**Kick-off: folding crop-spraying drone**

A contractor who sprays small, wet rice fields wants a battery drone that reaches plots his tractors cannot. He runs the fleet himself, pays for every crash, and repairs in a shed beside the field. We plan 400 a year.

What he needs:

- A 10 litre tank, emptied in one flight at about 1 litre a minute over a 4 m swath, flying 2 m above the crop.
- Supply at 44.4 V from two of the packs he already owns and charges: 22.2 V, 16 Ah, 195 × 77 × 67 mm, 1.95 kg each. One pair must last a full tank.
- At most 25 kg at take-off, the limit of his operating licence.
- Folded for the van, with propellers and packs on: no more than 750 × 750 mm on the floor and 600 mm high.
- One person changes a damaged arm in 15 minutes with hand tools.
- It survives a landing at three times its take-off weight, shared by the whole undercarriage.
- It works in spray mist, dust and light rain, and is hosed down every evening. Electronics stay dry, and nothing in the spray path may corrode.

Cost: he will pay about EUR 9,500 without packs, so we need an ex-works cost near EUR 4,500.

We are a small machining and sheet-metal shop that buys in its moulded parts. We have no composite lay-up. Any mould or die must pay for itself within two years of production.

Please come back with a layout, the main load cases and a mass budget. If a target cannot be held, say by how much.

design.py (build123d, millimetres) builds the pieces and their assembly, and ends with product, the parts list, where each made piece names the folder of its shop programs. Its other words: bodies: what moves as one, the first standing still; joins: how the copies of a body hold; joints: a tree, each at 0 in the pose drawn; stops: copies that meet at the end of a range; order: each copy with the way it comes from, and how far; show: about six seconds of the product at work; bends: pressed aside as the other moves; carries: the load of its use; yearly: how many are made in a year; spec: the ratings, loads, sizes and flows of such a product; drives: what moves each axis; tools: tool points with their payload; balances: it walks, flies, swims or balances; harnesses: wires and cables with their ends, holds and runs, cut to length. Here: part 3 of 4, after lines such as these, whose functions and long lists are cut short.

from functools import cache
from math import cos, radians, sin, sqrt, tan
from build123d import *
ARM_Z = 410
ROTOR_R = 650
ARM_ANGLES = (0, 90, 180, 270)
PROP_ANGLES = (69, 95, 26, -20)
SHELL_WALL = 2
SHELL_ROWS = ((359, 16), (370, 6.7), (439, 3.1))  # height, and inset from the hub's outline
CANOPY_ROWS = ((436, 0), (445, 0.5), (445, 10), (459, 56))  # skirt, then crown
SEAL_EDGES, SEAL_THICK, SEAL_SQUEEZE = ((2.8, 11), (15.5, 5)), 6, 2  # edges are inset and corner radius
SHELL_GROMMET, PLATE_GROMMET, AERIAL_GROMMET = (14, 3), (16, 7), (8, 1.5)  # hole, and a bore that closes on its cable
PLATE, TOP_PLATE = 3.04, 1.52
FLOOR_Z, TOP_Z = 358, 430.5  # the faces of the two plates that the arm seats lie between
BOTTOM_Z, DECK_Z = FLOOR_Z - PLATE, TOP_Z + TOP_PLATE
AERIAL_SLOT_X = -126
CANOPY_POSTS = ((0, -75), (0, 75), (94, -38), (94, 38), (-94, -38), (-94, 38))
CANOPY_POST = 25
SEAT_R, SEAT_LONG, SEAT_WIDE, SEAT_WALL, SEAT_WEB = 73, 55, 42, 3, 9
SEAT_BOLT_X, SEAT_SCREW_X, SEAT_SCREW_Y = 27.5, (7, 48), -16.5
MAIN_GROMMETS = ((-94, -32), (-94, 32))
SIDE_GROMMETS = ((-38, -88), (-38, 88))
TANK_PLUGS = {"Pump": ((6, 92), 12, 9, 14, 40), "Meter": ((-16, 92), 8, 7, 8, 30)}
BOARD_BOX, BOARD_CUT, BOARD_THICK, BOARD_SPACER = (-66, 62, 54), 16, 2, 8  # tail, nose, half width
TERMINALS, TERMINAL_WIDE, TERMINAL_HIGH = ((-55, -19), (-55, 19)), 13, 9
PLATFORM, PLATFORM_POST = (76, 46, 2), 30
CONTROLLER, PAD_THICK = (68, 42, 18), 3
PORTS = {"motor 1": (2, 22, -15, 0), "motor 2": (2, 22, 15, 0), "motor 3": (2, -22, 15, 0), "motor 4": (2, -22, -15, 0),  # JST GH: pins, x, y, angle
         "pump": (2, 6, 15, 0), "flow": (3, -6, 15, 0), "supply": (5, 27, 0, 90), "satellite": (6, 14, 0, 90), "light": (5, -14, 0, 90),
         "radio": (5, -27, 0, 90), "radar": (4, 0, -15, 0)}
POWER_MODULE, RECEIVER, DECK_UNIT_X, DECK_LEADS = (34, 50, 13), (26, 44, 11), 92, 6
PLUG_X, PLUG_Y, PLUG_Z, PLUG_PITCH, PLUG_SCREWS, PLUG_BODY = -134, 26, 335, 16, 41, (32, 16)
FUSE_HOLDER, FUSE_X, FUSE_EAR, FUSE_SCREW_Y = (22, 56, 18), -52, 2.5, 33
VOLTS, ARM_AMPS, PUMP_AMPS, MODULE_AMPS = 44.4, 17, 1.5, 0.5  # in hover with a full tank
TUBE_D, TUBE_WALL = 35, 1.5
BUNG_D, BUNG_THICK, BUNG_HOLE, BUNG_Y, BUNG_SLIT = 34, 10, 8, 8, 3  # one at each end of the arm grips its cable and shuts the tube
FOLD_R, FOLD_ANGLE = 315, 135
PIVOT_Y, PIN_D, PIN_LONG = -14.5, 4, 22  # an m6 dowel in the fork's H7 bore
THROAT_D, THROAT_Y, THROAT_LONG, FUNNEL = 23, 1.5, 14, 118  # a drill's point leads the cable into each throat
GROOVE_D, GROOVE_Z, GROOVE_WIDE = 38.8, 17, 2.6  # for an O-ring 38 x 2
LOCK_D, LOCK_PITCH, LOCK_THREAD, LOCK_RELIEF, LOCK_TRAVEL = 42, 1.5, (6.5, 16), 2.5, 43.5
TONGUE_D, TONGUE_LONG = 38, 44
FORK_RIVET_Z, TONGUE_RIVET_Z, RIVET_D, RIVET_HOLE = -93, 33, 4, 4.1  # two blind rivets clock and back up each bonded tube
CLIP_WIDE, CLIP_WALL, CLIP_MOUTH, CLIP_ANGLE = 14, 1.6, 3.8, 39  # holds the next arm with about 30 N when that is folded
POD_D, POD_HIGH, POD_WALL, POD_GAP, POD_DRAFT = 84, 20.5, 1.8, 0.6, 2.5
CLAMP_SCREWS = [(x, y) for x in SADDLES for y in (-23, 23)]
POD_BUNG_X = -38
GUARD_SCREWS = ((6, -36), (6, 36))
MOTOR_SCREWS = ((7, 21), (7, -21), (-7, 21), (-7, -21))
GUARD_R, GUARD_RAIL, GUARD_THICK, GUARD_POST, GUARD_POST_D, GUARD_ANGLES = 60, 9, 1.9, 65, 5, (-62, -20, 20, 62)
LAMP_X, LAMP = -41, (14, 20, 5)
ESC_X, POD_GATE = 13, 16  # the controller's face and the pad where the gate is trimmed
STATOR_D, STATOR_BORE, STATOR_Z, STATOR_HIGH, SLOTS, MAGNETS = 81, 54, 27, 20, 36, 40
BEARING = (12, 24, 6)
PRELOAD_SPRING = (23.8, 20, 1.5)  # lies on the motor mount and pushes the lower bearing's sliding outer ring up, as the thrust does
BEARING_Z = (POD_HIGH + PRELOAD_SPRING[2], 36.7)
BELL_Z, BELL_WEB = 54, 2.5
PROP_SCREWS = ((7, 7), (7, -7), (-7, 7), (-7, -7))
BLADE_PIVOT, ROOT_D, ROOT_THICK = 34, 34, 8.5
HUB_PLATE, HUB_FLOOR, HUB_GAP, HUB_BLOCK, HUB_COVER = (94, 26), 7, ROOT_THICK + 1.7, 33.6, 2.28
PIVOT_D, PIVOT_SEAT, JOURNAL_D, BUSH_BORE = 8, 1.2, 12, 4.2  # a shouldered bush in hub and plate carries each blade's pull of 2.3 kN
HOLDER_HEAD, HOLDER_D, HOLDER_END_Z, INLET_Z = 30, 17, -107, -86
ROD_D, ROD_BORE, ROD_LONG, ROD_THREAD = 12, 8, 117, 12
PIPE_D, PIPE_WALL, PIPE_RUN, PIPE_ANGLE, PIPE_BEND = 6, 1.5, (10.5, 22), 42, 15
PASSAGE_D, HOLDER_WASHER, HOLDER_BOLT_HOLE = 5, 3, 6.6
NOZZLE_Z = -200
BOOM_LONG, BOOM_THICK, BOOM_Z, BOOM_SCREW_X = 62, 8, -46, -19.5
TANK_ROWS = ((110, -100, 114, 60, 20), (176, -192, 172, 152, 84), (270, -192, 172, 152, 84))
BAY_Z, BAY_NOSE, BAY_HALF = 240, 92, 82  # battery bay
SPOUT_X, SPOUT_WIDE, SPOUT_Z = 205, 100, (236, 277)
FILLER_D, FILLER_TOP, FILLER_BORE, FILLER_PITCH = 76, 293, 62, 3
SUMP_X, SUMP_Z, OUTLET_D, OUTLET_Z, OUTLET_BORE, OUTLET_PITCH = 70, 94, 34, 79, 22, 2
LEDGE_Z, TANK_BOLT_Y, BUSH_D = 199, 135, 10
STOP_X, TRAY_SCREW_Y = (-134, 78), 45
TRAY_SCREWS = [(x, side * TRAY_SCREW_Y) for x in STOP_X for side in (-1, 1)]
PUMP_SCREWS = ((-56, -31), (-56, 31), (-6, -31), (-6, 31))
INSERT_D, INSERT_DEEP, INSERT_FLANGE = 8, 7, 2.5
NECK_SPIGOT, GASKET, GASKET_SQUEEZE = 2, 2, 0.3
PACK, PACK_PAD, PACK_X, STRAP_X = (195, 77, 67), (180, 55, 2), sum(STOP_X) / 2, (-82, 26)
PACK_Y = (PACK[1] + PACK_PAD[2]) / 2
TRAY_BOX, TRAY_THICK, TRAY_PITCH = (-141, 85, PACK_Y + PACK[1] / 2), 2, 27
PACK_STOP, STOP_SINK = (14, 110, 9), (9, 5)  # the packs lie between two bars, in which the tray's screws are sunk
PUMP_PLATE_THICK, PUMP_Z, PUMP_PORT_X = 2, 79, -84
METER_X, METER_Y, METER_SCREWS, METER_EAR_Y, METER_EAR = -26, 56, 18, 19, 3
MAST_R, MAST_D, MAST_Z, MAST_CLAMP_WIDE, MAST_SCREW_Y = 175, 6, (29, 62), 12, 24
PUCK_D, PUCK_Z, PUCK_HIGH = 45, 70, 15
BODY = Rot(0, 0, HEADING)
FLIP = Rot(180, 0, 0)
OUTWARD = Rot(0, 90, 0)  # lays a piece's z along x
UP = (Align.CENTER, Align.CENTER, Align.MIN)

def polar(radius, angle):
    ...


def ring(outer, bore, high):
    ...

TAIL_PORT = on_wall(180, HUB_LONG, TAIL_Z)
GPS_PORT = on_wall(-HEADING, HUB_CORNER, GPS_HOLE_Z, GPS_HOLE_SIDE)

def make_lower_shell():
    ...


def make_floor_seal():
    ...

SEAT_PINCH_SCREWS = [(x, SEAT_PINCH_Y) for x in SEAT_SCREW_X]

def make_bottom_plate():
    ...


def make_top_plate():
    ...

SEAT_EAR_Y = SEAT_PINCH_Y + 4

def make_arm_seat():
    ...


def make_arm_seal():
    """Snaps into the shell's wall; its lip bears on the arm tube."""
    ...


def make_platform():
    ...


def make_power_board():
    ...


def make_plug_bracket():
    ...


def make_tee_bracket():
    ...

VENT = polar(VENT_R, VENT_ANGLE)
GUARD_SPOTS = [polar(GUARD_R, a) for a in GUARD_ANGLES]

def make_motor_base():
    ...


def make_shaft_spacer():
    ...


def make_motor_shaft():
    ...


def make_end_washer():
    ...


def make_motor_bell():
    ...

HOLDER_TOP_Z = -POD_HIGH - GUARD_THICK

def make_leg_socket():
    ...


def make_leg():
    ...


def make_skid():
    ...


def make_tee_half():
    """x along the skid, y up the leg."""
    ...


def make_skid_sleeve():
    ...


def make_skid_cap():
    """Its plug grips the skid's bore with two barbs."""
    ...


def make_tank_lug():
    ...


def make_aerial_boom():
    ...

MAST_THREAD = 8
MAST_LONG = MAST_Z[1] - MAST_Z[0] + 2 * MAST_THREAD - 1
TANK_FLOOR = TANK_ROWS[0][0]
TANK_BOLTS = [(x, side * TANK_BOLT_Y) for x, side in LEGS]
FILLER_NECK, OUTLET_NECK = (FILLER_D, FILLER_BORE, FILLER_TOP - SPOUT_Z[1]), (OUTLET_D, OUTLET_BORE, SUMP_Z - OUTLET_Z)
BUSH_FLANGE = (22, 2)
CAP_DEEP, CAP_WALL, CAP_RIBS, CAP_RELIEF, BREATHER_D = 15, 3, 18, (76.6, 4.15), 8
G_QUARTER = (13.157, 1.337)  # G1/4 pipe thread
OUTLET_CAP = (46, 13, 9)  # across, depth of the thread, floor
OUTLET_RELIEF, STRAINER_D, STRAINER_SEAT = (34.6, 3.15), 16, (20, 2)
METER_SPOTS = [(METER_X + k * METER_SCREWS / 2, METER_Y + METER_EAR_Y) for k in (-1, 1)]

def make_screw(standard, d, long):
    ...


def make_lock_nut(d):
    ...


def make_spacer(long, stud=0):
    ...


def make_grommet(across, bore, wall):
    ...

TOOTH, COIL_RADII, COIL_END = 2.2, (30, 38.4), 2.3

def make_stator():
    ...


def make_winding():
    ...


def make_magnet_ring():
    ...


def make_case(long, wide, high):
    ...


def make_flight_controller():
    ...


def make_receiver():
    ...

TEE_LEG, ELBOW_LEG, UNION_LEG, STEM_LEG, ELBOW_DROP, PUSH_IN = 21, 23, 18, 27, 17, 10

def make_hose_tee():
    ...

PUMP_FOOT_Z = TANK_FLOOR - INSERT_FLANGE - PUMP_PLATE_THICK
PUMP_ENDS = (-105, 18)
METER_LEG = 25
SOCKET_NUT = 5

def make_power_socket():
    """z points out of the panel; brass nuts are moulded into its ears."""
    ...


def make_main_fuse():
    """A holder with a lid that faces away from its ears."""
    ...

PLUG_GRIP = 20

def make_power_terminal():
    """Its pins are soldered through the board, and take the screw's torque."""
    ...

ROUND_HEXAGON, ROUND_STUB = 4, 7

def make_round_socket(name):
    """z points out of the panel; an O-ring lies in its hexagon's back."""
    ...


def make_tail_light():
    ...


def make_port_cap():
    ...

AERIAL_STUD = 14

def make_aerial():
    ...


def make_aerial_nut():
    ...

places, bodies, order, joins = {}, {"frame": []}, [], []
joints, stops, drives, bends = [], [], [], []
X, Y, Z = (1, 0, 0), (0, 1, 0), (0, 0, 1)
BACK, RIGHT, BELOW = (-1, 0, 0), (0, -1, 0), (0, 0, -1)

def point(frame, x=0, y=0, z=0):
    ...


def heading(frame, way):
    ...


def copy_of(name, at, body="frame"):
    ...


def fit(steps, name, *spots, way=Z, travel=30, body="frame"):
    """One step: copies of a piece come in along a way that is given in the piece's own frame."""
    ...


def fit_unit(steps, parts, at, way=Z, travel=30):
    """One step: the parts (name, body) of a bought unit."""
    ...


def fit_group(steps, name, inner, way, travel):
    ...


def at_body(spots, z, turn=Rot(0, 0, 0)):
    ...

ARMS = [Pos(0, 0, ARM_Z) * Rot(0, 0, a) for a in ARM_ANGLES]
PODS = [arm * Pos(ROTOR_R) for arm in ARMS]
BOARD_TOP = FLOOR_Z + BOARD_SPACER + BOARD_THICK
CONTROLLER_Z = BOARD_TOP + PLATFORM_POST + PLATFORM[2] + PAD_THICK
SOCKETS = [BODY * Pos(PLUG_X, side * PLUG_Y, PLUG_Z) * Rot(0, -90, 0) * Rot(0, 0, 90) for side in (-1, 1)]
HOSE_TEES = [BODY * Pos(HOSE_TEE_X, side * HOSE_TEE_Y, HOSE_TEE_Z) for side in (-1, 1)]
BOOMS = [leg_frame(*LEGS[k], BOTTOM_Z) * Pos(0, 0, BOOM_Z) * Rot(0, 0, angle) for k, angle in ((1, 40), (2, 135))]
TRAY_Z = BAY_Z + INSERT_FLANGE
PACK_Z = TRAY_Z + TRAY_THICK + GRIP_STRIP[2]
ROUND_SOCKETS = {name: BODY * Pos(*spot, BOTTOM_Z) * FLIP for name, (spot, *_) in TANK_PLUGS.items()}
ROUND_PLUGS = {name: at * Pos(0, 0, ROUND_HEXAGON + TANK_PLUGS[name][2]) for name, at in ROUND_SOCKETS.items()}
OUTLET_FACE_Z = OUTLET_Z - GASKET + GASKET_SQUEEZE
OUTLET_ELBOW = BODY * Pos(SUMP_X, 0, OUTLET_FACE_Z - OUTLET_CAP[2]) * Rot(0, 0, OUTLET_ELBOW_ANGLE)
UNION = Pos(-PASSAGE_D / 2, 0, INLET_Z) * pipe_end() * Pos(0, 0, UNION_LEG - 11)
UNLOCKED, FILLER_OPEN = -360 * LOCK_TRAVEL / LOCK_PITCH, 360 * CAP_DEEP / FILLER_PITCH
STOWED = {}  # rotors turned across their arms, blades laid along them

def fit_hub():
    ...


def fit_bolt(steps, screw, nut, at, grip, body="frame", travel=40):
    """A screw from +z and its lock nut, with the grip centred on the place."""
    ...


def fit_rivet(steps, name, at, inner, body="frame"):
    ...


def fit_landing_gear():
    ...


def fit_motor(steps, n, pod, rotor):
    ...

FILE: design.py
def fit_arm(n, arm, pod, rotor):
    outer, fold, sides = f"arm {n}", arm * Pos(FOLD_R) * OUTWARD, (Rot(-90, 0, 0), Rot(90, 0, 0))
    motor = []
    fit_motor(motor, n, pod, rotor)
    mount = fit(motor, "Motor mount", pod, way=BELOW, body=outer)
    fit(motor, "Button M4x10", *[pod * Pos(x, y, POD_HIGH - POD_WALL) * FLIP for x, y in MOTOR_SCREWS], body=outer)
    joins.append([fit(motor, "Speed controller", pod, way=BELOW, body=outer), mount, "glue"])

    steps = []
    fork = fit(steps, "Hinge fork", fold)
    tongue = fit(steps, "Hinge tongue", fold, body=outer)
    fit(steps, "Hinge O-ring", fold * Pos(0, 0, GROOVE_Z + GROOVE_WIDE / 2), body=outer)
    pin = fit(steps, "Hinge pin", arm * Pos(FOLD_R, PIVOT_Y, -PIN_LONG / 2), travel=40)
    joins.extend([[pin, fork, "press"], [pin, fork, "glue"]])  # the fit is light, so retaining compound in the far cheek keeps the pin
    sleeve = fit(steps, "Lock sleeve", fold, way=BELOW, travel=120, body=f"sleeve {n}")
    tube = fit(steps, "Inner tube", arm * Pos(SEAT_R) * OUTWARD, way=BELOW, travel=50)
    clip = fit(steps, "Arm clip", arm * Pos(FOLD_R + FORK_RIVET_Z), way=Y)
    bends.append([clip, f"Guard post-{n % len(ARMS) * len(GUARD_ANGLES) + 1}"])
    for name, side, pad in zip(("Clip rivet", "Tube rivet"), sides, (CLIP_WALL, 0)):
        fit_rivet(steps, name, fold * Pos(0, 0, FORK_RIVET_Z) * side * Pos(0, 0, TUBE_D / 2 + pad), fork)
    boom = fit(steps, "Outer tube", fold * Pos(0, 0, THROAT_LONG), travel=50, body=outer)
    for side in sides:
        fit_rivet(steps, "Tube rivet", fold * Pos(0, 0, TONGUE_RIVET_Z) * side * Pos(0, 0, TONGUE_D / 2), tongue, outer)
    joins.extend([[tube, fork, "glue"], [boom, tongue, "glue"]])  # toughened epoxy fills both seats, so that neither can rock
    fit_group(steps, f"motor {n}", motor, Z, 50)
    joins.append([fit(steps, "Cable bung", arm * Pos(SEAT_R) * OUTWARD, way=BELOW), tube, "press"])
    bung = copy_of("Cable bung", pod * Pos(POD_BUNG_X) * OUTWARD, outer)
    steps.append({"put": [bung], "path": [point(Rot(0, 0, ARM_ANGLES[n - 1]), 23), [0, 0, -50]]})
    joins.append([bung, boom, "press"])

    guard = []
    plate = fit(guard, "Guard plate", pod * Pos(0, 0, HOLDER_TOP_Z), body=outer)
    fit(guard, "Guard post", *[pod * Pos(x, y, -POD_HIGH) for x, y in GUARD_SPOTS], body=outer)
    fit(guard, "Button M3x10", *[pod * Pos(x, y, HOLDER_TOP_Z) * FLIP for x, y in GUARD_SPOTS], body=outer)
    fit(guard, "Guard rail", pod * Pos(0, 0, GUARD_POST - POD_HIGH), body=outer)
    fit(guard, "Button M3x10", *[pod * Pos(x, y, GUARD_POST - POD_HIGH + GUARD_THICK) for x, y in GUARD_SPOTS], body=outer)
    lamp = fit(guard, "Red lamp" if n < 3 else "Green lamp", pod * Pos(LAMP_X, 0, HOLDER_TOP_Z) * FLIP, body=outer)
    joins.append([lamp, plate, "glue"])
    lance = []
    holder = fit(lance, "Rod holder", pod, body=outer)
    pipe = fit(lance, "Inlet pipe", pod * Pos(-PASSAGE_D / 2, 0, INLET_Z), way=BACK, body=outer)
    joins.append([fit(lance, "Hose union", pod * UNION, body=outer), pipe, "press"])  # its toothed collet grips and its O-ring seals
    rod = fit(lance, "Drop rod", pod * Pos(0, 0, NOZZLE_Z - ROD_THREAD), way=BELOW, body=outer)
    joins.extend([[pipe, holder, "glue"], [rod, holder, "glue"]])  # thread sealant, which also keeps their aim
    nozzle = ("Nozzle body", "Drip valve", "Nozzle strainer", "Nozzle tip", "Nozzle cap")
    fit_unit(lance, [(name, outer) for name in nozzle], pod * Pos(0, 0, NOZZLE_Z), BELOW)
    fit_group(guard, f"lance {n}", lance, BELOW, 30)
    cover = fit(guard, "Pod cover", pod * FLIP, way=BELOW, travel=80, body=outer)
    fit(guard, "Button M4x10", *[pod * Pos(x, y, HOLDER_TOP_Z) * FLIP for x, y in GUARD_SCREWS], body=outer)
    fit(guard, "Holder washer", pod * Pos(0, 0, POD_WALL - POD_HIGH), body=outer)
    fit(guard, "Button M6x16", pod * Pos(0, 0, HOLDER_WASHER + POD_WALL - POD_HIGH), body=outer)
    fit_group(steps, f"guard {n}", guard, BELOW, 100)
    fit(steps, "Button M4x30", *[pod * Pos(x, y, -POD_HIGH) * FLIP for x, y in CLAMP_SCREWS], travel=35, body=outer)
    joins.extend([[mount, boom, "clamp"], [cover, boom, "clamp"]])

    if n == 1:
        mast = arm * Pos(MAST_R)
        joins.append([fit(steps, "Mast clamp", mast * Pos(-MAST_CLAMP_WIDE / 2) * OUTWARD, way=BELOW, travel=120), tube, "clamp"])
        fit_bolt(steps, "Cap screw M3x14", "Lock nut M3", mast * Pos(0, MAST_SCREW_Y), 9)
        fit(steps, "Mast", mast * Pos(0, 0, MAST_Z[0] - MAST_THREAD))
        seat = fit(steps, "Mast seat", mast * Pos(0, 0, MAST_Z[1]))
        joins.append([fit(steps, "Satellite puck", mast * Pos(0, 0, PUCK_Z)), seat, "glue"])
    fit_group(order, outer, steps, heading(arm, X), 110)
    fit(order, "Cap screw M5x50", arm * Pos(SEAT_R + SEAT_BOLT_X, 0, DECK_Z - ARM_Z), travel=60)  # clocks the tube
    fit(order, "Cap screw M4x22", *[arm * Pos(SEAT_R + x, y, DECK_Z - ARM_Z) for x, y in SEAT_PINCH_SCREWS])
    joins.append([f"Arm seat-{n}", tube, "clamp"])

    # after six turns the sleeve leaves the tongue's thread and slides the rest of its way
    joints.append({"name": f"lock {n}", "type": "screw", "on": "frame", "moves": f"sleeve {n}", "at": point(fold), "axis": heading(arm, X),
                   "pitch": LOCK_PITCH, "range": [UNLOCKED, 0], "comes_out": True})
    # the sleeve holds the arm straight; folded, it catches in its neighbour's clip
    joints.append({"name": f"fold {n}", "type": "hinge", "on": "frame", "moves": outer, "at": point(arm, FOLD_R, PIVOT_Y), "axis": BELOW,
                   "range": [0, FOLD_ANGLE], "after": {f"lock {n}": UNLOCKED}})
    stops.append({"joint": f"lock {n}", "at": 0, "between": [sleeve, fork]})
    stops.extend({"joint": f"fold {n}", "at": angle, "between": [tongue, fork]} for angle in (0, FOLD_ANGLE))


def fit_slit_grommets():
    """They go onto their cables once the plugs have passed the bare holes."""
    joins.append([fit(order, "Shell grommet", BODY * GPS_PORT), "Lower shell-1", "snap"])
    joins.extend([grommet, "Bottom plate-1", "snap"] for grommet in fit(order, "Aerial grommet", *at_body(SIDE_GROMMETS, BOTTOM_Z, FLIP)))


def fit_propeller(n, rotor, turn):
    spin, hand, steps = f"rotor {n}", 1 if n % 2 else -1, []
    floor, cover = BELL_Z + HUB_FLOOR, BELL_Z + HUB_FLOOR + HUB_GAP
    pivots = [rotor * Rot(0, 0, a) * Pos(BLADE_PIVOT, 0, floor) for a in (0, 180)]
    joints.append({"name": spin, "type": "hinge", "on": f"arm {n}", "moves": spin, "at": point(rotor, z=BEARING_Z[1]), "axis": (0, 0, hand)})
    STOWED[spin] = hand * turn % 360
    fit(steps, "Propeller hub", rotor * Pos(0, 0, BELL_Z), body=spin)
    fit(steps, "Blade bush", *[at * Pos(0, 0, -PIVOT_SEAT) for at in pivots], body=spin)
    for letter, at, angle in zip("ab", pivots, (90, -90)):
        name = f"blade {n}{letter}"
        fit(steps, "Blade washer", at, body=spin)
        blade = fit(steps, "Blade CCW" if hand > 0 else "Blade CW", at * Pos(0, 0, 0.5 + ROOT_THICK / 2), body=name)
        washer = fit(steps, "Blade washer", at * Pos(0, 0, 0.5 + ROOT_THICK), body=spin)
        fit(steps, "Wave spring", at * Pos(0, 0, 1 + ROOT_THICK), body=spin)
        joints.append({"name": name, "type": "hinge", "on": spin, "moves": name, "at": point(at, z=HUB_GAP / 2), "axis": Z, "range": [-91, 91],
                       "holds_by": [washer, blade]})
        STOWED[name] = angle
    fit(steps, "Propeller plate", rotor * Pos(0, 0, cover), body=spin)
    fit(steps, "Washer M4", *[at * Pos(0, 0, HUB_GAP + HUB_COVER) for at in pivots], body=spin)
    fit(steps, "Button M4x20", *[at * Pos(0, 0, HUB_GAP + HUB_COVER + 0.8) for at in pivots], body=spin)
    fit_group(order, f"propeller {n}", steps, Z, 40)  # its blades are paired by moment to 0.1 %, and it is tried on a balancer
    fit(order, "Cap screw M3x25", *[rotor * Pos(x, y, cover + HUB_COVER) for x, y in PROP_SCREWS], body=spin)


def fit_tank():
    steps, inlet, axis = [], [], BODY * Pos(0, 0, PUMP_Z)
    tank = fit(steps, "Tank", BODY)
    joins.append([fit(steps, "Filler neck", BODY * Pos(SPOUT_X, 0, SPOUT_Z[1])), tank, "weld"])  # both necks are spin-welded, without filler
    joins.append([fit(steps, "Outlet neck", BODY * Pos(SUMP_X, 0, SUMP_Z) * FLIP), tank, "weld"])
    inserts = fit(steps, "Tank insert", *at_body(TRAY_SCREWS, BAY_Z), travel=50) + fit(steps, "Tank insert", *at_body(PUMP_SCREWS, TANK_FLOOR, FLIP))
    joins.extend([insert, tank, "press"] for insert in inserts)  # pushed in hot, so that the wall melts into their knurl
    tray, deck = fit(steps, "Battery tray", BODY * Pos(0, 0, TRAY_Z), travel=50), TRAY_Z + TRAY_THICK
    fit(steps, "Pack stop", *at_body([(x, 0) for x in STOP_X], deck), travel=50)
    fit(steps, "Button M4x12", *at_body(TRAY_SCREWS, deck + PACK_STOP[2] - STOP_SINK[1]), travel=50)
    strips = fit(steps, "Grip strip", *at_body([(PACK_X + k * TRAY_PITCH, 0) for k in (-2.5, -1.5, 1.5, 2.5)], deck), travel=50)
    joins.extend([strip, tray, "glue"] for strip in strips)

    outlet, face = [], BODY * Pos(SUMP_X, 0, OUTLET_FACE_Z)
    fit(outlet, "Outlet cap", face)
    fit(outlet, "Tank strainer", face * Pos(0, 0, -STRAINER_SEAT[1]))
    fit(outlet, "Outlet gasket", face)
    fit(outlet, "Outlet elbow", OUTLET_ELBOW, way=BELOW)
    fit_group(steps, "outlet", outlet, BELOW, 40)

    fit(steps, "Pump plate", BODY * Pos(0, 0, PUMP_FOOT_Z), way=BELOW, travel=70)
    motor, head, rotor = fit_unit(steps, [("Pump motor", "frame"), ("Pump head", "frame"), ("Pump rotor", "pump")], axis, BELOW, 70)
    fit(steps, "Button M4x12", *at_body(PUMP_SCREWS, PUMP_FOOT_Z - 3, FLIP), travel=60)
    # push-fit fittings grip the pump's stems with toothed collets and seal on O-rings
    joins.append([fit(inlet, "Pump elbow", axis * Pos(PUMP_PORT_X, METER_Y)), head, "press"])
    fit(inlet, "Flow meter", axis * Pos(METER_X, METER_Y), way=X)  # elbow and meter are pushed onto their short hose aside, and go on and off as one
    fit_group(steps, "pump inlet", inlet, heading(BODY, Y), 60)
    fit(steps, "Button M3x10", *at_body(METER_SPOTS, PUMP_FOOT_Z - METER_EAR, FLIP), travel=50)
    nuts = [copy_of("Lock nut M3", at) for at in at_body(METER_SPOTS, PUMP_FOOT_Z + PUMP_PLATE_THICK)]
    steps.append({"put": nuts, "path": [[0, 0, 5.5], point(BODY, 0, 90)]})
    joins.append([fit(steps, "Pump tee", axis * Pos(PUMP_PORT_X, -METER_Y), way=RIGHT), head, "press"])
    fit(steps, "Tank bush", *at_body(TANK_BOLTS, LEDGE_Z), way=BELOW, travel=80)
    fit_group(order, "tank", steps, BELOW, 320)
    fit(order, "Cap screw M6x50", *at_body(TANK_BOLTS, LEDGE_Z - BUSH_FLANGE[1], FLIP), travel=80)
    for name, at in ROUND_PLUGS.items():
        order.append({"put": [copy_of(f"{name} plug", at)], "path": [[0, 0, -22], point(BODY, 0, 90)]})
    joints.append({"name": "pump", "type": "hinge", "on": "frame", "moves": "pump", "at": point(axis, -30), "axis": heading(BODY, X)})
    drives.append({"joint": "pump", "by": [motor, rotor], "rated": 0.15, "peak": 0.3, "speed": 18000})

    steps, face = [], BODY * Pos(SPOUT_X, 0, FILLER_TOP + GASKET - GASKET_SQUEEZE)
    cap = fit(steps, "Filler cap", face, body="filler")
    joins.append([fit(steps, "Filler gasket", face * FLIP, body="filler"), cap, "press"])
    joins.append([fit(steps, "Breather", face * Pos(0, 0, CAP_WALL), body="filler"), cap, "snap"])
    fit_group(order, "filler cap", steps, Z, 25)
    joints.append({"name": "filler", "type": "screw", "on": "frame", "moves": "filler", "at": point(face), "axis": Z, "pitch": FILLER_PITCH,
                   "range": [0, FILLER_OPEN], "comes_out": True})


def fit_packs_and_canopy():
    packs, floor = [], BODY * Pos(PACK_X, 0, PACK_Z)
    for side in (-1, 1):
        steps, name = [], "left pack" if side > 0 else "right pack"
        packs.append(fit(steps, "Battery pack", floor * Pos(0, side * PACK_Y)))
        if side < 0:
            joins.append([fit(steps, "Pack pad", floor * Pos(0, -PACK_PAD[2] / 2, PACK[2] / 2) * Rot(-90, 0, 0)), packs[0], "glue"])
        order.extend([{"group": name, "steps": steps}, {"put": ["@" + name], "path": [[0, 0, PACK_STOP[2] - 1], point(BODY, -290)]}])  # in over the rear stop
    for x in STRAP_X:
        strap = copy_of("Battery strap", BODY * Pos(x, 0, TRAY_Z))
        order.append({"put": [strap], "in_place": "threaded"})
        joins.extend([strap, held, "tie"] for held in (*packs, "Battery tray-1"))  # drawn through its buckle and closed on itself
    for n, plug in enumerate(fit(order, "Battery plug", *SOCKETS), 1):
        joins.append([plug, f"Power socket-{n}", "press"])  # held by its sprung contacts, and pulled by hand
    steps = []
    canopy = fit(steps, "Canopy", BODY)
    joins.append([fit(steps, "Canopy seal", BODY * Pos(0, 0, SHELL_ROWS[-1][0] - SEAL_SQUEEZE), way=BELOW), canopy, "glue"])
    order.extend([{"group": "canopy", "steps": steps}, {"put": ["@canopy"], "path": [[0, 0, 30], [-25, 0, 0], [0, 0, 50]]}])  # in under the puck
    fit(order, "Sealing washer", *at_body(CANOPY_POSTS, CANOPY_ROWS[-1][0]), travel=12)
    fit(order, "Button M3x10", *at_body(CANOPY_POSTS, CANOPY_ROWS[-1][0] + 0.85))


ROTORS = [pod * Rot(0, 0, prop - arm) for pod, prop, arm in zip(PODS, PROP_ANGLES, ARM_ANGLES)]
fit_hub()
fit_landing_gear()
for number, frames in enumerate(zip(ARMS, PODS, ROTORS), 1):
    fit_arm(number, *frames)
fit_slit_grommets()
fit_tank()
for number, (frame, prop, angle) in enumerate(zip(ROTORS, PROP_ANGLES, ARM_ANGLES), 1):
    fit_propeller(number, frame, angle + 90 - prop)
fit_packs_and_canopy()
for joint in joints:
    if "after" in joint:
        joint["after"] = {**STOWED, **joint["after"]}


# ---------------------------------------------------------------- wiring and hoses
#
# Rails
#   VBAT  44.4 V (42 to 50.4), 70 A in hover with a full tank, 160 to 200 A for seconds: two packs in series, through the tail sockets (180 A) and
#         AWG6 silicone leads in free air (150 A) to the power board; the main fuse of 125 A lies between the packs and bears 200 A for a minute;
#         the flight controller reads the packs' voltage and lands before 3.5 V a cell
#   5V    3 A: from the power module, which hangs on VBAT behind fuse F1; the flight controller passes it on
# Drives and sensors
#   motors 1 to 4   speed controller in the pod (80 A); VBAT from J3 to J6, each behind a time-lag fuse of 40 A (F3 to F6), and a PWM pair
#                   from the flight controller, inside the arm; the plugs pass tubes and hinge, so that a pod comes off with its cable
#   position lamps  5 V output of the pod's speed controller; this joint and those of the phases are soldered and potted
#   pump            its own controller; VBAT from J8 behind fuse F2, and a PWM pair from the flight controller, through the M12 socket
#   flow meter      5 V and a port of the flight controller, through the M8 socket
#   receiver        5 V; SBUS brings the sticks, and a serial port takes routes and doses up and voltage, flow and position down
#   satellite puck, tail light with its USB socket   5 V and a port each; a CAN port is free for a height radar
# There are no brakes, encoders, fans or stop button: the transmitter cuts the motors, and either battery plug isolates them.

harnesses = []
CONTROLLER_TOP = BODY * Pos(0, 0, CONTROLLER_Z + CONTROLLER[2])
BRANCH_D, SUCTION_D, HOSE_TIES = 8, 12, (200, 445)
ROUND_PINS = {"brown": "1", "white": "2", "blue": "3", "black": "4"}  # M12 and M8 to IEC 61076-2; the M8 of three poles has no pin 2


def wire_end(on, by, frame, at, out, row=None, **more):
    return {"on": on, "by": by, "at": point(frame, *at), "out": heading(frame, out), **({"row": heading(frame, row)} if row else {}), **more}


def port(name, **more):
    pins, x, y, angle = PORTS[name]
    return wire_end("Flight controller-1", f"JST GH {pins}", CONTROLLER_TOP, (x, y), Z, polar(1, angle), keyed="numbered sleeves", **more)


def hold(frame, at, along, **how):
    return {**how, "at": point(frame, *at), "along": heading(frame, along)}


def led(frame, *spots):
    return [point(frame, *spot) for spot in spots]


def harness(name, after, ends, runs, **more):
    harnesses.append({"name": name, "after": after, "ends": ends, "runs": runs, **more})


def cores(start, end, *wires):
    """Wires (net, kind, amps) from pin to pin of the same number."""
    return [[net, f"{start}.{pin}", f"{end}.{pin}", kind, amps] for pin, (net, kind, amps) in enumerate(wires, 1)]


def signal_lead(start, end, *signals):
    return cores(start, end, ("5V", "AWG26 red", 0.2), ("GND", "AWG26 black", 0.2), *((net, "AWG26 " + colour, 0.01) for net, colour in signals))

def wire_arm(n, arm, pod):
    controller, fitted = f"Speed controller-{n}", f"@arm {n}"
    trunk = led(arm, (SEAT_R + SEAT_BOLT_X, 9, 0), (FOLD_R + FORK_RIVET_Z, 0, 8), (FOLD_R, THROAT_Y, 0), (FOLD_R + TONGUE_RIVET_Z, 0, 9), (500, 0, -8))
    bungs = {name: hold(arm, (x + BUNG_THICK / 2, BUNG_Y, 0), X, by=f"Cable bung-{k}", after=f"Cable bung-{k}")
             for name, x, k in (("bung", SEAT_R, 2 * n - 1), ("far bung", ROTOR_R + POD_BUNG_X, 2 * n))}
    harness(f"Arm {n}", f"@motor {n}",
            {"board": {"board": "Power board-1", "ref": f"J{n + 2}", "after": fitted},
             "port": port(f"motor {n}", after=fitted), "pod": wire_end(controller, "lead", pod, (ESC_X, 0, 2), BACK, Y)},
            [["board", 45, "bung"], ["port", 68, "bung"], {"via": ["bung", 587, *trunk, "far bung", 48, "pod"], "cover": "braid"}], holds=bungs,
            wires=[*cores("board", "pod", ("GND", "AWG12 silicone black", ARM_AMPS), (f"ARM{n}", "AWG12 silicone red", ARM_AMPS)),
                   [f"PWM{n}", "port.1", "pod.3", "AWG26 silicone white", 0.01], ["GND", "port.2", "pod.4", "AWG26 silicone black", 0.01]])
    x, y = VENT
    coil = STATOR_Z - COIL_END
    pins = {str(k): point(pod * Pos(x, y, coil), *polar(2.2, 120 * k)) for k in (1, 2, 3)}
    harness(f"Phases {n}", controller,
            {"coil": wire_end(f"Winding-{n}", "lead", pod, (x, y, coil), BELOW, pins=pins),
             "pod": wire_end(controller, "solder", pod, (ESC_X, 19, -5), BACK, Y, pitch=4)},
            [["coil", 48, *led(pod, (x, y, 12)), "pod"]],
            wires=cores("coil", "pod", *((f"{phase}{n}", "AWG14 silicone " + colour, 23) for phase, colour in zip("UVW", ("blue", "yellow", "orange")))))
    lamp = f"Red lamp-{n}" if n < 3 else f"Green lamp-{n - 2}"
    harness(f"Lamp {n}", controller,
            {"pod": wire_end(controller, "solder", pod, (ESC_X, -19, 2), BACK, Y, pitch=2),
             "lamp": wire_end(lamp, "lead", pod, (LAMP_X, -LAMP[1] / 2, HOLDER_TOP_Z - 2.5), RIGHT, X, pitch=2)},
            [["pod", 90, *led(pod, (x, -y, -POD_HIGH), (-26, -28, -27)), "lamp"]],
            wires=cores("pod", "lamp", (f"LAMP{n}", "AWG26 red", 0.1), ("GND", "AWG26 black", 0.1)))


def wire_supply():
    amps = 4 * ARM_AMPS + PUMP_AMPS + MODULE_AMPS
    poles = (("GND", "AWG6 silicone black"), ("MID1", "AWG6 silicone red"), ("MID2", "AWG6 silicone black"), ("VBAT", "AWG6 silicone red"))
    cups = [wire_end(f"Power socket-{n}", "solder", at, (k * PLUG_PITCH / 2, 0, -12), BELOW) for n, at in enumerate(SOCKETS, 1) for k in (-1, 1)]
    for k, side in enumerate((-1, 1)):
        fuse = wire_end("Main fuse-1", "lead", BODY, (FUSE_X - FUSE_HOLDER[0] / 2 + 0.5, side * (PLUG_Y - PLUG_PITCH / 2), BOTTOM_Z - 9), BACK)
        harness(f"Fuse lead {k + 1}", "Main fuse-1", {"fuse": fuse, "cup": cups[k + 1]}, [["fuse", 61, "cup"]], wires=cores("fuse", "cup", (*poles[k + 1], amps)))
        lug = wire_end(f"Power terminal-{k + 1}", "ring M6", BODY, (*TERMINALS[k], BOARD_TOP + TERMINAL_HIGH), (-1, side * 0.3, 0), Z)
        harness(f"Main lead {k + 1}", "@power board", {"lug": lug, "cup": cups[3 * k]}, [["lug", 45, "floor", 40, "cup"]],
                holds={"floor": hold(BODY, (*MAIN_GROMMETS[k], FLOOR_Z - PLATE / 2), BELOW, by=f"Plate grommet-{k + 1}")},
                wires=cores("lug", "cup", (*poles[3 * k], amps)))
        pack = wire_end(f"Battery pack-{k + 1}", "lead", BODY, (PACK_X - PACK[0] / 2, side * PACK_Y, PACK_Z + 38), BACK, Y, pitch=PLUG_PITCH)
        plug = wire_end(f"Battery plug-{k + 1}", "solder", SOCKETS[k], (0, 0, PLUG_GRIP), Z, X, pitch=PLUG_PITCH)
        harness(f"Pack lead {k + 1}", f"Battery plug-{k + 1}", {"pack": pack, "plug": plug}, [["pack", 126, "plug"]],
                wires=cores("pack", "plug", (*poles[2 * k], amps), (*poles[2 * k + 1], amps)))


def wire_avionics():
    module, receiver, deck = DECK_UNIT_X - POWER_MODULE[0] / 2, RECEIVER[0] / 2 - DECK_UNIT_X, DECK_Z + DECK_LEADS
    harness("Module supply", "Power module-1",
            {"board": {"board": "Power board-1", "ref": "J7"}, "module": wire_end("Power module-1", "lead", BODY, (module, -15, deck), BACK, Y)},
            [{"via": ["board", 130, *led(BODY, (8, -42, 432), (40, -26, 446)), "module"], "cover": "twisted"}],
            wires=cores("board", "module", ("GND", "AWG18 silicone black", MODULE_AMPS), ("MODULE", "AWG18 silicone red", MODULE_AMPS)))
    harness("Controller supply", "Power module-1", {"module": wire_end("Power module-1", "lead", BODY, (module, 8, deck), BACK, Y), "port": port("supply")},
            [["module", 62, "port"]],
            wires=cores("module", "port", *[("5V", "AWG26 red", 0.6)] * 2, ("SENSE", "AWG26 yellow", 0.01), *[("GND", "AWG26 black", 0.6)] * 2))
    harness("Receiver", "Receiver-1", {"radio": wire_end("Receiver-1", "JST GH 5", BODY, (receiver, 0, deck), X, Y), "port": port("radio")},
            [{"via": ["radio", 62, "port"], "cover": "bonded"}], wires=signal_lead("port", "radio", ("SBUS", "white"), ("LINK_TX", "yellow"), ("LINK_RX", "green")))
    harness("Tail light", "Receiver-1", {"light": wire_end("Tail light-1", "lead", BODY * TAIL_PORT, (0, 0, -SHELL_WALL - 8), BELOW, Y), "port": port("light")},
            [{"via": ["light", 86, "tape"], "cover": "twisted"},  # from there it is bent down, clear of the opening's edge
             {"via": ["tape", 78, *led(BODY, (-66, 8, 423), (-48, 8, 423), (-30, 8, 440)), "port"], "cover": "twisted", "dressed": True}],
            holds={"tape": hold(BODY, (-76, 8, TOP_Z - 1.8), X, by="tape", on="Top plate-1")},
            wires=signal_lead("port", "light", ("STATUS", "yellow"), ("USB_DP", "green"), ("USB_DM", "white")))
    gland = BODY * GPS_PORT
    harness("Satellite puck", "@arm 1", {"puck": wire_end("Satellite puck-1", "lead", ARMS[0], (MAST_R, 18, PUCK_Z), BELOW, X),
                                         "port": port("satellite")},
            [["puck", 80, "wall", 78, "tape", 112, *led(BODY, (58, -20, 420), (26, -4, 442)), "port"]],  # taped low, it passes clear under the opening's edge
            holds={"wall": hold(gland, (0, 0, -SHELL_WALL / 2), BELOW, by="Shell grommet-1", after="Shell grommet-1"),
                   "tape": hold(ARMS[0], (SEAT_R + 11, SEAT_EAR_Y + 2, 3), BACK, by="tape", on="Arm seat-1")},
            cables=[{"kind": "6x0.08 cable black", "d": 3.4, "from": "puck", "to": "port",
                     "cores": [[net, str(k), str(k), colour, 0.1] for k, (net, colour) in enumerate(
                         (("5V", "red"), ("GPS_RX", "white"), ("GPS_TX", "green"), ("SCL", "yellow"), ("SDA", "blue"), ("GND", "black")), 1)]}])
    for n, side, long, past in ((1, -1, 165, (-26, -125, 312)), (2, 1, 185, (-84, 112, 312))):
        boom, (x, y), grommet = BOOMS[n - 1], SIDE_GROMMETS[n - 1], f"Aerial grommet-{n}"
        ends = {"radio": wire_end("Receiver-1", "U.FL", BODY, (-DECK_UNIT_X - 6, side * 12, DECK_Z + RECEIVER[2]), Z, exit=heading(BODY, BACK)),
                "aerial": wire_end(f"Aerial-{n}", "lead", boom, (BOOM_LONG, 0, BOOM_THICK - AERIAL_STUD), BELOW)}
        harness(f"Aerial {n}", f"@aerial {n}", ends,
                [["radio", 143, *led(BODY, (AERIAL_SLOT_X, side * 15, TOP_Z)), "floor", 86, *led(BODY, (-99, side * 99, 366)), "tape", 65,
                  *led(BODY, (x, y + side * 12, 378)), "grommet", long, *led(BODY, past), *led(boom, (BOOM_LONG - 8, 0, -26)), "aerial"]],
                holds={"floor": hold(BODY, (-110, side * 60, FLOOR_Z + 1.2), Y, by="tape", on="Bottom plate-1"),
                       "tape": hold(BODY, (-60, side * 112, SHELL_ROWS[0][0] + SHELL_WALL + 1.2), X, by="tape", on="Lower shell-1"),
                       "grommet": hold(BODY, (x, y, FLOOR_Z - PLATE / 2), BELOW, by=grommet, after=grommet)},
                cables=[{"kind": "coax black", "d": 1.8, "from": "radio", "to": "aerial"}])


def tank_cable(name, kind, d, x, end, way, *wires):
    """From its sealed plug under the hub, down the tank's left side to a unit under the tank."""
    _, thread, _, _, long = TANK_PLUGS[name]
    wall = TANK_ROWS[1][3] + d / 2 + 0.7
    plug = wire_end(f"{name} socket-1", f"M{thread} {len(wires)}", ROUND_PLUGS[name], (0, 0, long), Z, drawn=f"{name} plug-1")
    harness(name, f"{name} plug-1", {"plug": plug, "unit": end},
            [["plug", 130, *led(BODY, (x, 130, 284)), "side", 131, *led(BODY, (x, wall, 175)), "belly", *way, "unit"]],
            holds={"side": hold(BODY, (x, wall, 234), BELOW, by="tape", on="Tank-1"),
                   "belly": hold(BODY, (x, 104, 140.5 - 0.6 * d), (0, -1.4, -1), by="tape", on="Tank-1")},
            cables=[{"kind": kind, "d": d, "from": "plug", "to": "unit",
                     "cores": [[net, ROUND_PINS[colour], str(k), colour, amps] for k, (net, colour, amps) in enumerate(wires, 1)]}])


def wire_pump():
    tails = {name: wire_end(f"{name} socket-1", "lead", at, (0, 0, -ROUND_STUB), BELOW, X) for name, at in ROUND_SOCKETS.items()}
    harness("Pump socket", "Flight controller-1", {"board": {"board": "Power board-1", "ref": "J8"}, "speed": port("pump"), "socket": tails["Pump"]},
            [["board", 60, "fork"], ["speed", 110, "fork"], ["fork", 19.5, "socket"]], holds={"fork": hold(ROUND_SOCKETS["Pump"], (0, 0, -26), Z)},
            wires=[["GND", "board.1", "socket.3", "AWG20 silicone black", PUMP_AMPS], ["PUMP", "board.2", "socket.1", "AWG20 silicone red", PUMP_AMPS],
                   ["PUMP_PWM", "speed.1", "socket.2", "AWG26 white", 0.01], ["GND", "speed.2", "socket.4", "AWG26 black", 0.01]])
    harness("Meter socket", "Flight controller-1", {"flow": port("flow"), "socket": tails["Meter"]}, [["flow", 130, "socket"]],
            wires=[["5V", "flow.1", "socket.1", "AWG26 red", 0.2], ["GND", "flow.2", "socket.3", "AWG26 black", 0.2],
                   ["FLOW", "flow.3", "socket.4", "AWG26 yellow", 0.01]])
    tank_cable("Pump", "4x0.5 cable black", 5.7, -4, wire_end("Pump motor-1", "lead", BODY, (PUMP_ENDS[1], 0, PUMP_Z + 10), X, Y),
               [146, *led(BODY, (34, 45, 100))], ("GND", "blue", PUMP_AMPS), ("PUMP", "brown", PUMP_AMPS), ("PUMP_PWM", "white", 0.01), ("GND", "black", 0.01))
    tank_cable("Meter", "3x0.14 cable black", 3.5, -22, wire_end("Flow meter-1", "lead", BODY, (METER_X, METER_Y + 14, PUMP_Z + 15), Y, X),
               [63], ("5V", "brown", 0.02), ("GND", "blue", 0.02), ("FLOW", "black", 0.01))


def hose(name, after, d, start, way, end, **holds):
    harness(name, after, {"in": start, "out": end}, [["in", *way, "out"]], holds=holds, cables=[{"kind": "PU hose clear", "d": d, "from": "in", "to": "out"}])


def pushed_in(on, frame, way, leg):
    return wire_end(on, "fitting", frame, Vector(way) * (leg - PUSH_IN), way)


def lay_hoses():
    meter, elbow, tee = (BODY * Pos(x, y, PUMP_Z) for x, y in ((METER_X, METER_Y), (PUMP_PORT_X, METER_Y), (PUMP_PORT_X, -METER_Y)))
    hung = "Cap screw M6x50-1"
    hose("Suction hose", "Pump tee-1", SUCTION_D, pushed_in("Outlet elbow-1", OUTLET_ELBOW * Pos(0, 0, -ELBOW_DROP), X, ELBOW_LEG), [99],
         pushed_in("Flow meter-1", meter, X, METER_LEG))
    hose("Meter hose", "Flow meter-1", SUCTION_D, pushed_in("Flow meter-1", meter, BACK, METER_LEG), [30.5],
         pushed_in("Pump elbow-1", elbow, X, ELBOW_LEG))
    hose("Right riser", hung, BRANCH_D, pushed_in("Pump tee-1", tee, X, TEE_LEG), [380, *led(BODY, (20, -135, 135), (28, -172, 230))],
         pushed_in("Hose tee-1", HOSE_TEES[0], BELOW, TEE_LEG))
    hose("Left riser", hung, BRANCH_D, pushed_in("Pump tee-1", tee, BACK, TEE_LEG),
         [335, *led(BODY, (-130, -40, 60), (-112, -3, 43), (-70, 38, 44), (-28, 80, 74)), "belly", 122, *led(BODY, (30, 160, 180)), "side", 114],
         pushed_in("Hose tee-2", HOSE_TEES[1], BELOW, TEE_LEG), belly=hold(BODY, (18, 112, 141), (0.6, 1.4, 1), by="tape", on="Tank-1"),
         side=hold(BODY, (20, TANK_ROWS[1][3] + BRANCH_D / 2 + 0.7, 230), Z, by="tape", on="Tank-1"))
    beside = (TUBE_D + BRANCH_D) / 2 + 0.2
    for n, (arm, pod, side, way) in enumerate(zip(ARMS, PODS, (0, 1, 1, 0), (X, X, BACK, BACK)), 1):
        inner = (HOSE_TIES[0], -beside, 0) if n % 2 else (HOSE_TIES[0], 0, -beside)
        hose(f"Arm hose {n}", hung, BRANCH_D, pushed_in(f"Hose tee-{side + 1}", HOSE_TEES[side], way, TEE_LEG),
             [140 if way == X else 160, "inner", 266, *led(arm, (FOLD_R, -16, -28)), "outer", 165], pushed_in(f"Hose union-{n}", pod * UNION, Z, UNION_LEG),
             inner=hold(arm, inner, X, tie=f"Inner tube-{n}"), outer=hold(arm, (HOSE_TIES[1], 0, -beside), X, tie=f"Outer tube-{n}"))


for number, frames in enumerate(zip(ARMS, PODS), 1):
    wire_arm(number, *frames)
wire_supply()
wire_avionics()
wire_pump()
lay_hoses()

# ---------------------------------------------------------------- list of pieces

def thread(male, d, pitch, start, end):
    return {"male": male, "d": d, "pitch": pitch, "from": list(start), "to": list(end)}


def axial(male, d, pitch, z0, z1, x=0, y=0):
    return thread(male, d, pitch, (x, y, z0), (x, y, z1))


def round_socket_threads(name):
    _, d, deep, stub, _ = TANK_PLUGS[name]
    return axial(True, stub, 1, 0, -ROUND_STUB), axial(False, d, 1, ROUND_HEXAGON + deep, ROUND_HEXAGON)


def round_plug_thread(name):
    _, d, deep, _, _ = TANK_PLUGS[name]
    return axial(True, d, 1, 0, 1.5 - deep)


ALU, ALU_7075, ALU_SHEET, ALU_PROFILE = "aluminium 6061-T6", "aluminium 7075-T6", "aluminium 5052-H32", "aluminium 6063-T6"
LAMINATE = "phenolic laminate"  # for plates that lie supported or carry little
FRAME_SHEET = ALU_7075
ARM_TUBE = ALU
NYLON, ACETAL, STAINLESS = "PA6-GF30", "acetal (POM)", "stainless steel 303"
ANODISED, CARBON, BLACK, RED, WHITE = "black anodised", "#1c1d20 plastic", "black plastic", "#a81c2c plastic", "#ecece4 plastic"

MADE = {  # material, finish, threads that meet another made piece
    "Canopy": ("ASA", RED), "Lower shell": ("ASA", RED), "Canopy seal": ("foam", "black rubber"), "Arm seal": ("rubber EPDM", "black rubber"),
    "Top plate": (FRAME_SHEET, ANODISED), "Bottom plate": (FRAME_SHEET, ANODISED), "Floor seal": ("foam", "black rubber"),
    "Platform": (LAMINATE, CARBON), "Arm seat": (ALU_PROFILE, ANODISED),
    "Power board": ("FR4", "green plastic"), "Plug bracket": (ALU_SHEET, ANODISED), "Tee bracket": (ALU_SHEET, ANODISED),
    "Inner tube": (ARM_TUBE, ANODISED), "Outer tube": (ARM_TUBE, ANODISED), "Hinge fork": (ALU_7075, ANODISED),
    "Arm clip": (ACETAL, BLACK), "Cable bung": ("foam", "black rubber"),
    "Hinge tongue": (ALU_7075, ANODISED, axial(True, LOCK_D, LOCK_PITCH, LOCK_THREAD[0], GROOVE_Z)),
    "Lock sleeve": (ALU_7075, ANODISED, axial(False, LOCK_D, LOCK_PITCH, *LOCK_THREAD)),
    "Motor mount": ("aluminium A380", "black paint"), "Pod cover": ("aluminium A380", "black paint"),
    "Guard plate": (FRAME_SHEET, ANODISED), "Guard rail": (FRAME_SHEET, ANODISED),
    "Motor base": (ALU, ANODISED), "Motor bell": (ALU, ANODISED), "Motor shaft": (STAINLESS, "stainless steel"),
    "Shaft spacer": (STAINLESS, "stainless steel"), "End washer": ("stainless steel 304", "stainless steel"),
    "Propeller hub": (ALU_7075, ANODISED), "Propeller plate": (ALU_7075, ANODISED), "Blade bush": ("alloy steel 42CrMo4", "nickel"),
    "Blade CCW": (NYLON, CARBON), "Blade CW": (NYLON, CARBON),
    "Rod holder": (ALU, ANODISED, axial(False, ROD_D, 1, HOLDER_END_Z, HOLDER_END_Z + ROD_THREAD + 2),
                   thread(False, PIPE_D, 0.75, (-HOLDER_D / 2, 0, INLET_Z), (-PASSAGE_D / 2, 0, INLET_Z))),
    "Holder washer": (ALU, ANODISED),
    "Drop rod": (ALU, ANODISED, axial(True, ROD_D, 1, 0, ROD_THREAD), axial(True, ROD_D, 1, ROD_LONG, ROD_LONG - ROD_THREAD)),
    "Inlet pipe": ("stainless steel 304", "stainless steel", thread(True, PIPE_D, 0.75, (0, 0, 0), (-6, 0, 0))),
    "Leg socket": (ALU, ANODISED), "Leg": (ALU, ANODISED), "Skid": (ALU, ANODISED), "Tee half": (NYLON, BLACK),
    "Skid sleeve": ("foam", "black rubber"), "Skid cap": ("rubber EPDM", "black rubber"), "Tank lug": (ALU_PROFILE, ANODISED),
    "Aerial boom": (ACETAL, BLACK),
    "Mast clamp": (ALU, ANODISED, thread(False, MAST_D, 1, (-MAST_Z[0], 0, MAST_CLAMP_WIDE / 2), (-TUBE_D / 2, 0, MAST_CLAMP_WIDE / 2))),
    "Mast": (ALU_7075, ANODISED, axial(True, MAST_D, 1, 0, MAST_THREAD), axial(True, MAST_D, 1, MAST_LONG, MAST_LONG - MAST_THREAD)),
    "Mast seat": (ALU, ANODISED, axial(False, MAST_D, 1, 0, PUCK_Z - MAST_Z[1])),
    "Tank": ("HDPE", WHITE), "Filler neck": ("HDPE", WHITE, axial(True, FILLER_D, FILLER_PITCH, FILLER_NECK[2], 0)),
    "Outlet neck": ("HDPE", WHITE, axial(True, OUTLET_D, OUTLET_PITCH, OUTLET_NECK[2], 0)),
    "Tank bush": (ALU, ANODISED), "Filler cap": ("PP", BLACK, axial(False, FILLER_D, FILLER_PITCH, -CAP_DEEP, 0)),
    "Outlet cap": (ACETAL, WHITE, axial(False, OUTLET_D, OUTLET_PITCH, OUTLET_CAP[1], 0)),
    "Filler gasket": ("rubber EPDM", "black rubber"), "Outlet gasket": ("rubber EPDM", "black rubber"),
    "Battery tray": (LAMINATE, CARBON), "Pack stop": (ACETAL, BLACK), "Pump plate": (LAMINATE, CARBON),
}

STATOR_UNIT = "frameless outrunner motor 8120, 100 rpm/V, 44.4 V, 55 A peak: wound stator"
NOZZLE_UNIT = "flat-fan spray nozzle 110-01 with drip valve, strainer and seat gasket, M12 x 1"
PUMP_UNIT = "brushless diaphragm pump with motor, controller and bypass relief valve at 0.45 MPa, for 12S, 36 to 52 V, 60 W, 5 L/min, 0.35 MPa, IP67"
UNITS = {  # what is ordered, material, finish, grams, threads
    "Stator": (STATOR_UNIT, "electrical steel M270-35A", "steel", 205), "Winding": (STATOR_UNIT, "copper", "copper", 110),
    "Magnet ring": ("frameless outrunner motor 8120: rotor ring with 40 magnets", "steel", "black paint", 145),
    "Speed controller": ("field-oriented motor controller 12S, 44.4 V, 80 A, potted IPX7", "aluminium", "dark grey paint", 70),
    "Red lamp": ("red LED position lamp 5 V 0.5 W, potted, self-adhesive", "PC", "#ff4050 plastic", 3),
    "Green lamp": ("green LED position lamp 5 V 0.5 W, potted, self-adhesive", "PC", "#60e070 plastic", 3),
    "Hinge pin": ("hardened stainless dowel pin ISO 8734, 4 m6 x 22", "stainless steel 420", "stainless steel", 2.1),
    "Blade washer": ("PTFE thrust washer 12.2 x 24 x 0.5", "PTFE", "white plastic", 0.4),
    "Wave spring": ("wave spring washer 12.5 x 20 x 0.2, free height 1.2, 40 N at 0.7", "stainless spring steel 301", "stainless steel", 0.3),
    "Preload spring": ("wave spring washer for bearings 20 x 23.8, free height 3, 60 N at 1.5", "stainless spring steel 301", "stainless steel", 0.4),
    "Tube rivet": ("closed-end blind rivet ISO 15973, 4 x 8", "aluminium", ANODISED, 0.6),
    "Clip rivet": ("closed-end blind rivet ISO 15973, 4 x 9.5", "aluminium", ANODISED, 0.7),
    "Sealing washer": ("rubber sealing washer 3 x 6 x 1", "rubber EPDM", "black rubber", 0.03),
    "Guard post": ("round aluminium spacer 5 x 65, M3", "aluminium", ANODISED, 2.5, axial(False, 3, 0.5, 0, GUARD_POST)),  # tapped at its ends only
    "Board spacer": ("hexagon spacer M3 x 8", "aluminium", "aluminium", 0.4, axial(False, 3, 0.5, 0, BOARD_SPACER)),
    "Canopy post": ("hexagon spacer M3 x 25", "aluminium", "aluminium", 1.4, axial(False, 3, 0.5, 0, CANOPY_POST)),
    "Platform post": ("hexagon spacer M3 x 30 with stud", "aluminium", "aluminium", 2, axial(True, 3, 0.5, 0, -6),
                      axial(False, 3, 0.5, PLATFORM_POST, PLATFORM_POST - 8)),
    "Plate grommet": ("rubber grommet, hole 16, bore 7, panel 3", "rubber EPDM", "black rubber", 1.3),
    "Aerial grommet": ("slit rubber grommet, hole 8, bore 1.5, panel 3", "rubber EPDM", "black rubber", 0.4),
    "Vent patch": ("vent membrane 19 on a self-adhesive PET ring, IP67", "PET", "white plastic", 0.1),
    "Port cap": ("silicone blanking plug for a hole of 10", "silicone", "dark red plastic", 0.3),
    "Shell grommet": ("slit rubber grommet, hole 14, bore 3, panel 2", "rubber EPDM", "black rubber", 0.8),
    "Flight controller": ("spraying flight controller with gyroscopes, accelerometers and barometer, 5 V 2 W", "aluminium", "aluminium", 70),
    "Damping pad": ("double-sided foam pad 36 x 40 x 3", "foam", "dark grey plastic", 1),
    "Power module": ("power module 12S, 44.4 V to 5 V 3 A, self-adhesive", "aluminium", "dark grey paint", 35),
    "Receiver": ("2.4 GHz two-way radio for control and telemetry, SBUS and serial port, 5 V 1 W, self-adhesive", "ABS", BLACK, 15),
    "Tail light": ("status LED module with USB-C socket, 5 V 0.5 W, self-adhesive", "PC", "white plastic", 12),
    "Satellite puck": ("satellite receiver with compass, 5 V 0.4 W, self-adhesive", "ABS", "dark grey plastic", 30),
    "Aerial": ("2.4 GHz bulkhead dipole aerial", "ABS", BLACK, 8, axial(True, 6, 0.75, 0, -AERIAL_STUD)),
    "Battery pack": ("lithium polymer battery 6S, 22.2 V 16 Ah, 15C, with protection board, thermistor and balance socket", "lithium polymer",
                     "#25272c plastic", 1950),
    "Pack pad": ("self-adhesive foam pad 180 x 55 x 2", "foam", "dark grey plastic", 2),
    "Grip strip": ("self-adhesive anti-slip rubber strip 12 x 128 x 2", "rubber EPDM", "black rubber", 3.5),
    "Main fuse": ("MIDI fuse 125 A 58 V in a splash-proof holder with AWG6 leads", "PA6", BLACK, 45),
    "Battery strap": ("hook-and-loop battery strap 25 x 550", "fabric", "black fabric", 12),
    "Power socket": ("QS10-S anti-spark panel socket, 180 A", "PA6", BLACK, 26, *(axial(False, 3, 0.5, 0, SOCKET_NUT, k * PLUG_SCREWS / 2) for k in (-1, 1))),
    "Battery plug": ("QS10-S anti-spark plug, 180 A", "PA6", BLACK, 26),
    "Power terminal": ("through-hole board terminal M6, 250 A", "brass", "brass", 10, axial(False, 6, 1, TERMINAL_HIGH, 0)),
    "Pump socket": ("M12 panel socket, 4 pins, 4 A 250 V, IP67, with leads", "brass", "nickel", 16, *round_socket_threads("Pump")),
    "Meter socket": ("M8 panel socket, 3 pins, 4 A 60 V, IP67, with leads", "brass", "nickel", 7, *round_socket_threads("Meter")),
    "Pump plug": ("M12 cable plug, 4 pins, IP67", "PA6", BLACK, 13, round_plug_thread("Pump")),
    "Meter plug": ("M8 cable plug, 3 pins, IP67", "PA6", BLACK, 6, round_plug_thread("Meter")),
    "Pump motor": (PUMP_UNIT, "aluminium", ANODISED, 220), "Pump head": (PUMP_UNIT, "PA6", BLACK, 80),
    "Pump rotor": (PUMP_UNIT, "steel", "steel", 90),
    "Flow meter": ("turbine flow meter 0.3 to 6 L/min, 5 V, 12 mm push-fit", "acetal (POM)", BLACK, 35),
    "Outlet elbow": ("push-fit swivel elbow G1/4 to 12 mm, with sealing ring", "acetal (POM)", BLACK, 18, axial(True, *G_QUARTER, 0, 6.5)),
    "Pump elbow": ("push-fit elbow 12-12", "acetal (POM)", BLACK, 14), "Pump tee": ("push-fit tee 8-12-8", "acetal (POM)", BLACK, 14),
    "Hose tee": ("push-fit tee 8-8-8", "acetal (POM)", BLACK, 11), "Hose union": ("push-fit reducer 8-6", "acetal (POM)", BLACK, 6),
    "Tank strainer": ("tank outlet strainer 16 x 24, flange 20", "PP", "white plastic", 2),
    "Breather": ("push-in tank breather valve, 8 mm", "rubber EPDM", "black rubber", 1),
    "Tank insert": ("blind flanged heat-set insert M4 for a hole of 8, knurl 9", "brass", "brass", 4, axial(False, 4, 0.7, INSERT_FLANGE, 1.3 - INSERT_DEEP)),
    "Nozzle body": (NOZZLE_UNIT, "acetal (POM)", BLACK, 13, axial(False, ROD_D, 1, 0, -ROD_THREAD - 1)),
    "Drip valve": (NOZZLE_UNIT, "acetal (POM)", BLACK, 5), "Nozzle strainer": (NOZZLE_UNIT, "PP", "stainless steel", 1),
    "Nozzle tip": (NOZZLE_UNIT, "acetal (POM)", "dark grey plastic", 1), "Nozzle cap": (NOZZLE_UNIT, "acetal (POM)", BLACK, 6),
}
STANDARD = {
    "Button M3x10": "ISO7380 M3x10", "Button M3x12": "ISO7380 M3x12", "Button M3x6": "ISO7380 M3x6",
    "Button M4x10": "ISO7380 M4x10", "Button M4x12": "ISO7380 M4x12", "Button M4x20": "ISO7380 M4x20", "Button M4x30": "ISO7380 M4x30",
    "Button M5x10": "ISO7380 M5x10", "Button M6x16": "ISO7380 M6x16", "Button M6x8": "ISO7380 M6x8",
    "Cap screw M3x14": "ISO4762 M3x14", "Cap screw M3x16": "ISO4762 M3x16", "Cap screw M3x22": "ISO4762 M3x22", "Cap screw M3x25": "ISO4762 M3x25",
    "Cap screw M3x30": "ISO4762 M3x30", "Cap screw M4x8": "ISO4762 M4x8", "Cap screw M4x22": "ISO4762 M4x22", "Cap screw M5x50": "ISO4762 M5x50",
    "Cap screw M6x50": "ISO4762 M6x50", "Lock nut M3": "ISO10511 M3", "Aerial nut": "ISO4035 M6x0.75", "Washer M4": "ISO7089 M4",
    "Spring washer M6": "DIN137 M6", "Hinge O-ring": "ORING 38x2",
    "Bearing inner ring": "BEARING 6901", "Bearing outer ring": "BEARING 6901",
}

pieces = {name: {"bought": order_name} for name, order_name in STANDARD.items()}
for name, (material, finish, *threads) in MADE.items():
    pieces[name] = {"folder": name.lower().replace(" ", "_"), "material": material, "finish": finish, "threads": threads}
for name, (order_name, material, finish, grams, *threads) in UNITS.items():
    pieces[name] = {"bought": order_name, "material": material, "finish": finish, "grams": grams, "threads": threads}
pieces["Arm clip"]["flexible"] = True  # its jaws spring over the post
pieces["Tube rivet"]["set"] = pieces["Clip rivet"]["set"] = True


def copies(name, piece):
    return [at * piece for at in places[name]]


if __name__ == "__main__":
    assembly = Compound(children=[
        *copies("Bottom plate", make_bottom_plate()),  # Bottom plate
        *copies("Leg socket", make_leg_socket()),  # Leg socket
        *copies("Vent patch", Cylinder(9.5, 0.3, align=UP)),  # Vent patch
        *copies("Pump socket", make_round_socket("Pump")),  # Pump socket
        *copies("Meter socket", make_round_socket("Meter")),  # Meter socket
        *copies("Floor seal", make_floor_seal()),  # Floor seal
        *copies("Plate grommet", make_grommet(*PLATE_GROMMET, PLATE)),  # Plate grommet
        *copies("Plug bracket", make_plug_bracket()),  # Plug bracket
        *copies("Power socket", make_power_socket()),  # Power socket
        *copies("Button M3x6", make_screw("ISO7380", 3, 6)),  # Button M3x6
        *copies("Button M3x10", make_screw("ISO7380", 3, 10)),  # Button M3x10
        *copies("Main fuse", make_main_fuse()),  # Main fuse
        *copies("Lock nut M3", make_lock_nut(3)),  # Lock nut M3
        *copies("Lower shell", make_lower_shell()),  # Lower shell
        *copies("Tee bracket", make_tee_bracket()),  # Tee bracket
        *copies("Hose tee", make_hose_tee()),  # Hose tee
        *copies("Cap screw M3x22", make_screw("ISO4762", 3, 22)),  # Cap screw M3x22
        *copies("Button M3x12", make_screw("ISO7380", 3, 12)),  # Button M3x12
        *copies("Arm seal", make_arm_seal()),  # Arm seal
        *copies("Shell grommet", make_grommet(*SHELL_GROMMET, SHELL_WALL)),  # Shell grommet
        *copies("Aerial grommet", make_grommet(*AERIAL_GROMMET, PLATE)),  # Aerial grommet
        *copies("Tail light", make_tail_light()),  # Tail light
        *copies("Port cap", make_port_cap()),  # Port cap
        *copies("Arm seat", make_arm_seat()),  # Arm seat
        *copies("Button M4x12", make_screw("ISO7380", 4, 12)),  # Button M4x12
        *copies("Board spacer", make_spacer(BOARD_SPACER)),  # Board spacer
        *copies("Power board", make_power_board()),  # Power board
        *copies("Power terminal", make_power_terminal()),  # Power terminal
        *copies("Platform post", make_spacer(PLATFORM_POST, 6)),  # Platform post
        *copies("Spring washer M6", ring(12, 6.4, 0.5)),  # Spring washer M6
        *copies("Button M6x8", make_screw("ISO7380", 6, 8)),  # Button M6x8
        *copies("Platform", make_platform()),  # Platform
        *copies("Damping pad", make_case(36, 40, PAD_THICK)),  # Damping pad
        *copies("Flight controller", make_flight_controller()),  # Flight controller
        *copies("Top plate", make_top_plate()),  # Top plate
        *copies("Canopy post", make_spacer(CANOPY_POST)),  # Canopy post
        *copies("Cap screw M4x8", make_screw("ISO4762", 4, 8)),  # Cap screw M4x8
        *copies("Cap screw M4x22", make_screw("ISO4762", 4, 22)),  # Cap screw M4x22
        *copies("Power module", make_case(*POWER_MODULE)),  # Power module
        *copies("Receiver", make_receiver()),  # Receiver
        *copies("Aerial boom", make_aerial_boom()),  # Aerial boom
        *copies("Aerial", make_aerial()),  # Aerial
        *copies("Aerial nut", make_aerial_nut()),  # Aerial nut
        *copies("Cap screw M3x14", make_screw("ISO4762", 3, 14)),  # Cap screw M3x14
        *copies("Leg", make_leg()),  # Leg
        *copies("Tank lug", make_tank_lug()),  # Tank lug
        *copies("Cap screw M3x16", make_screw("ISO4762", 3, 16)),  # Cap screw M3x16
        *copies("Cap screw M3x30", make_screw("ISO4762", 3, 30)),  # Cap screw M3x30
        *copies("Tee half", make_tee_half()),  # Tee half
        *copies("Skid", make_skid()),  # Skid
        *copies("Skid sleeve", make_skid_sleeve()),  # Skid sleeve
        *copies("Skid cap", make_skid_cap()),  # Skid cap
        *copies("Motor base", make_motor_base()),  # Motor base
        *copies("Stator", make_stator()),  # Stator
        *copies("Winding", make_winding()),  # Winding
        *copies("Bearing outer ring", ring(BEARING[1], 16.2, BEARING[2])),  # Bearing outer ring
        *copies("Bearing inner ring", ring(15.8, BEARING[0], BEARING[2])),  # Bearing inner ring
        *copies("Preload spring", ring(*PRELOAD_SPRING)),  # Preload spring
        *copies("Shaft spacer", make_shaft_spacer()),  # Shaft spacer
        *copies("Motor bell", make_motor_bell()),  # Motor bell
        *copies("Motor shaft", make_motor_shaft()),  # Motor shaft
        *copies("Magnet ring", make_magnet_ring()),  # Magnet ring
        *copies("End washer", make_end_washer()),  # End washer
        *copies("Button M5x10", make_screw("ISO7380", 5, 10)),  # Button M5x10
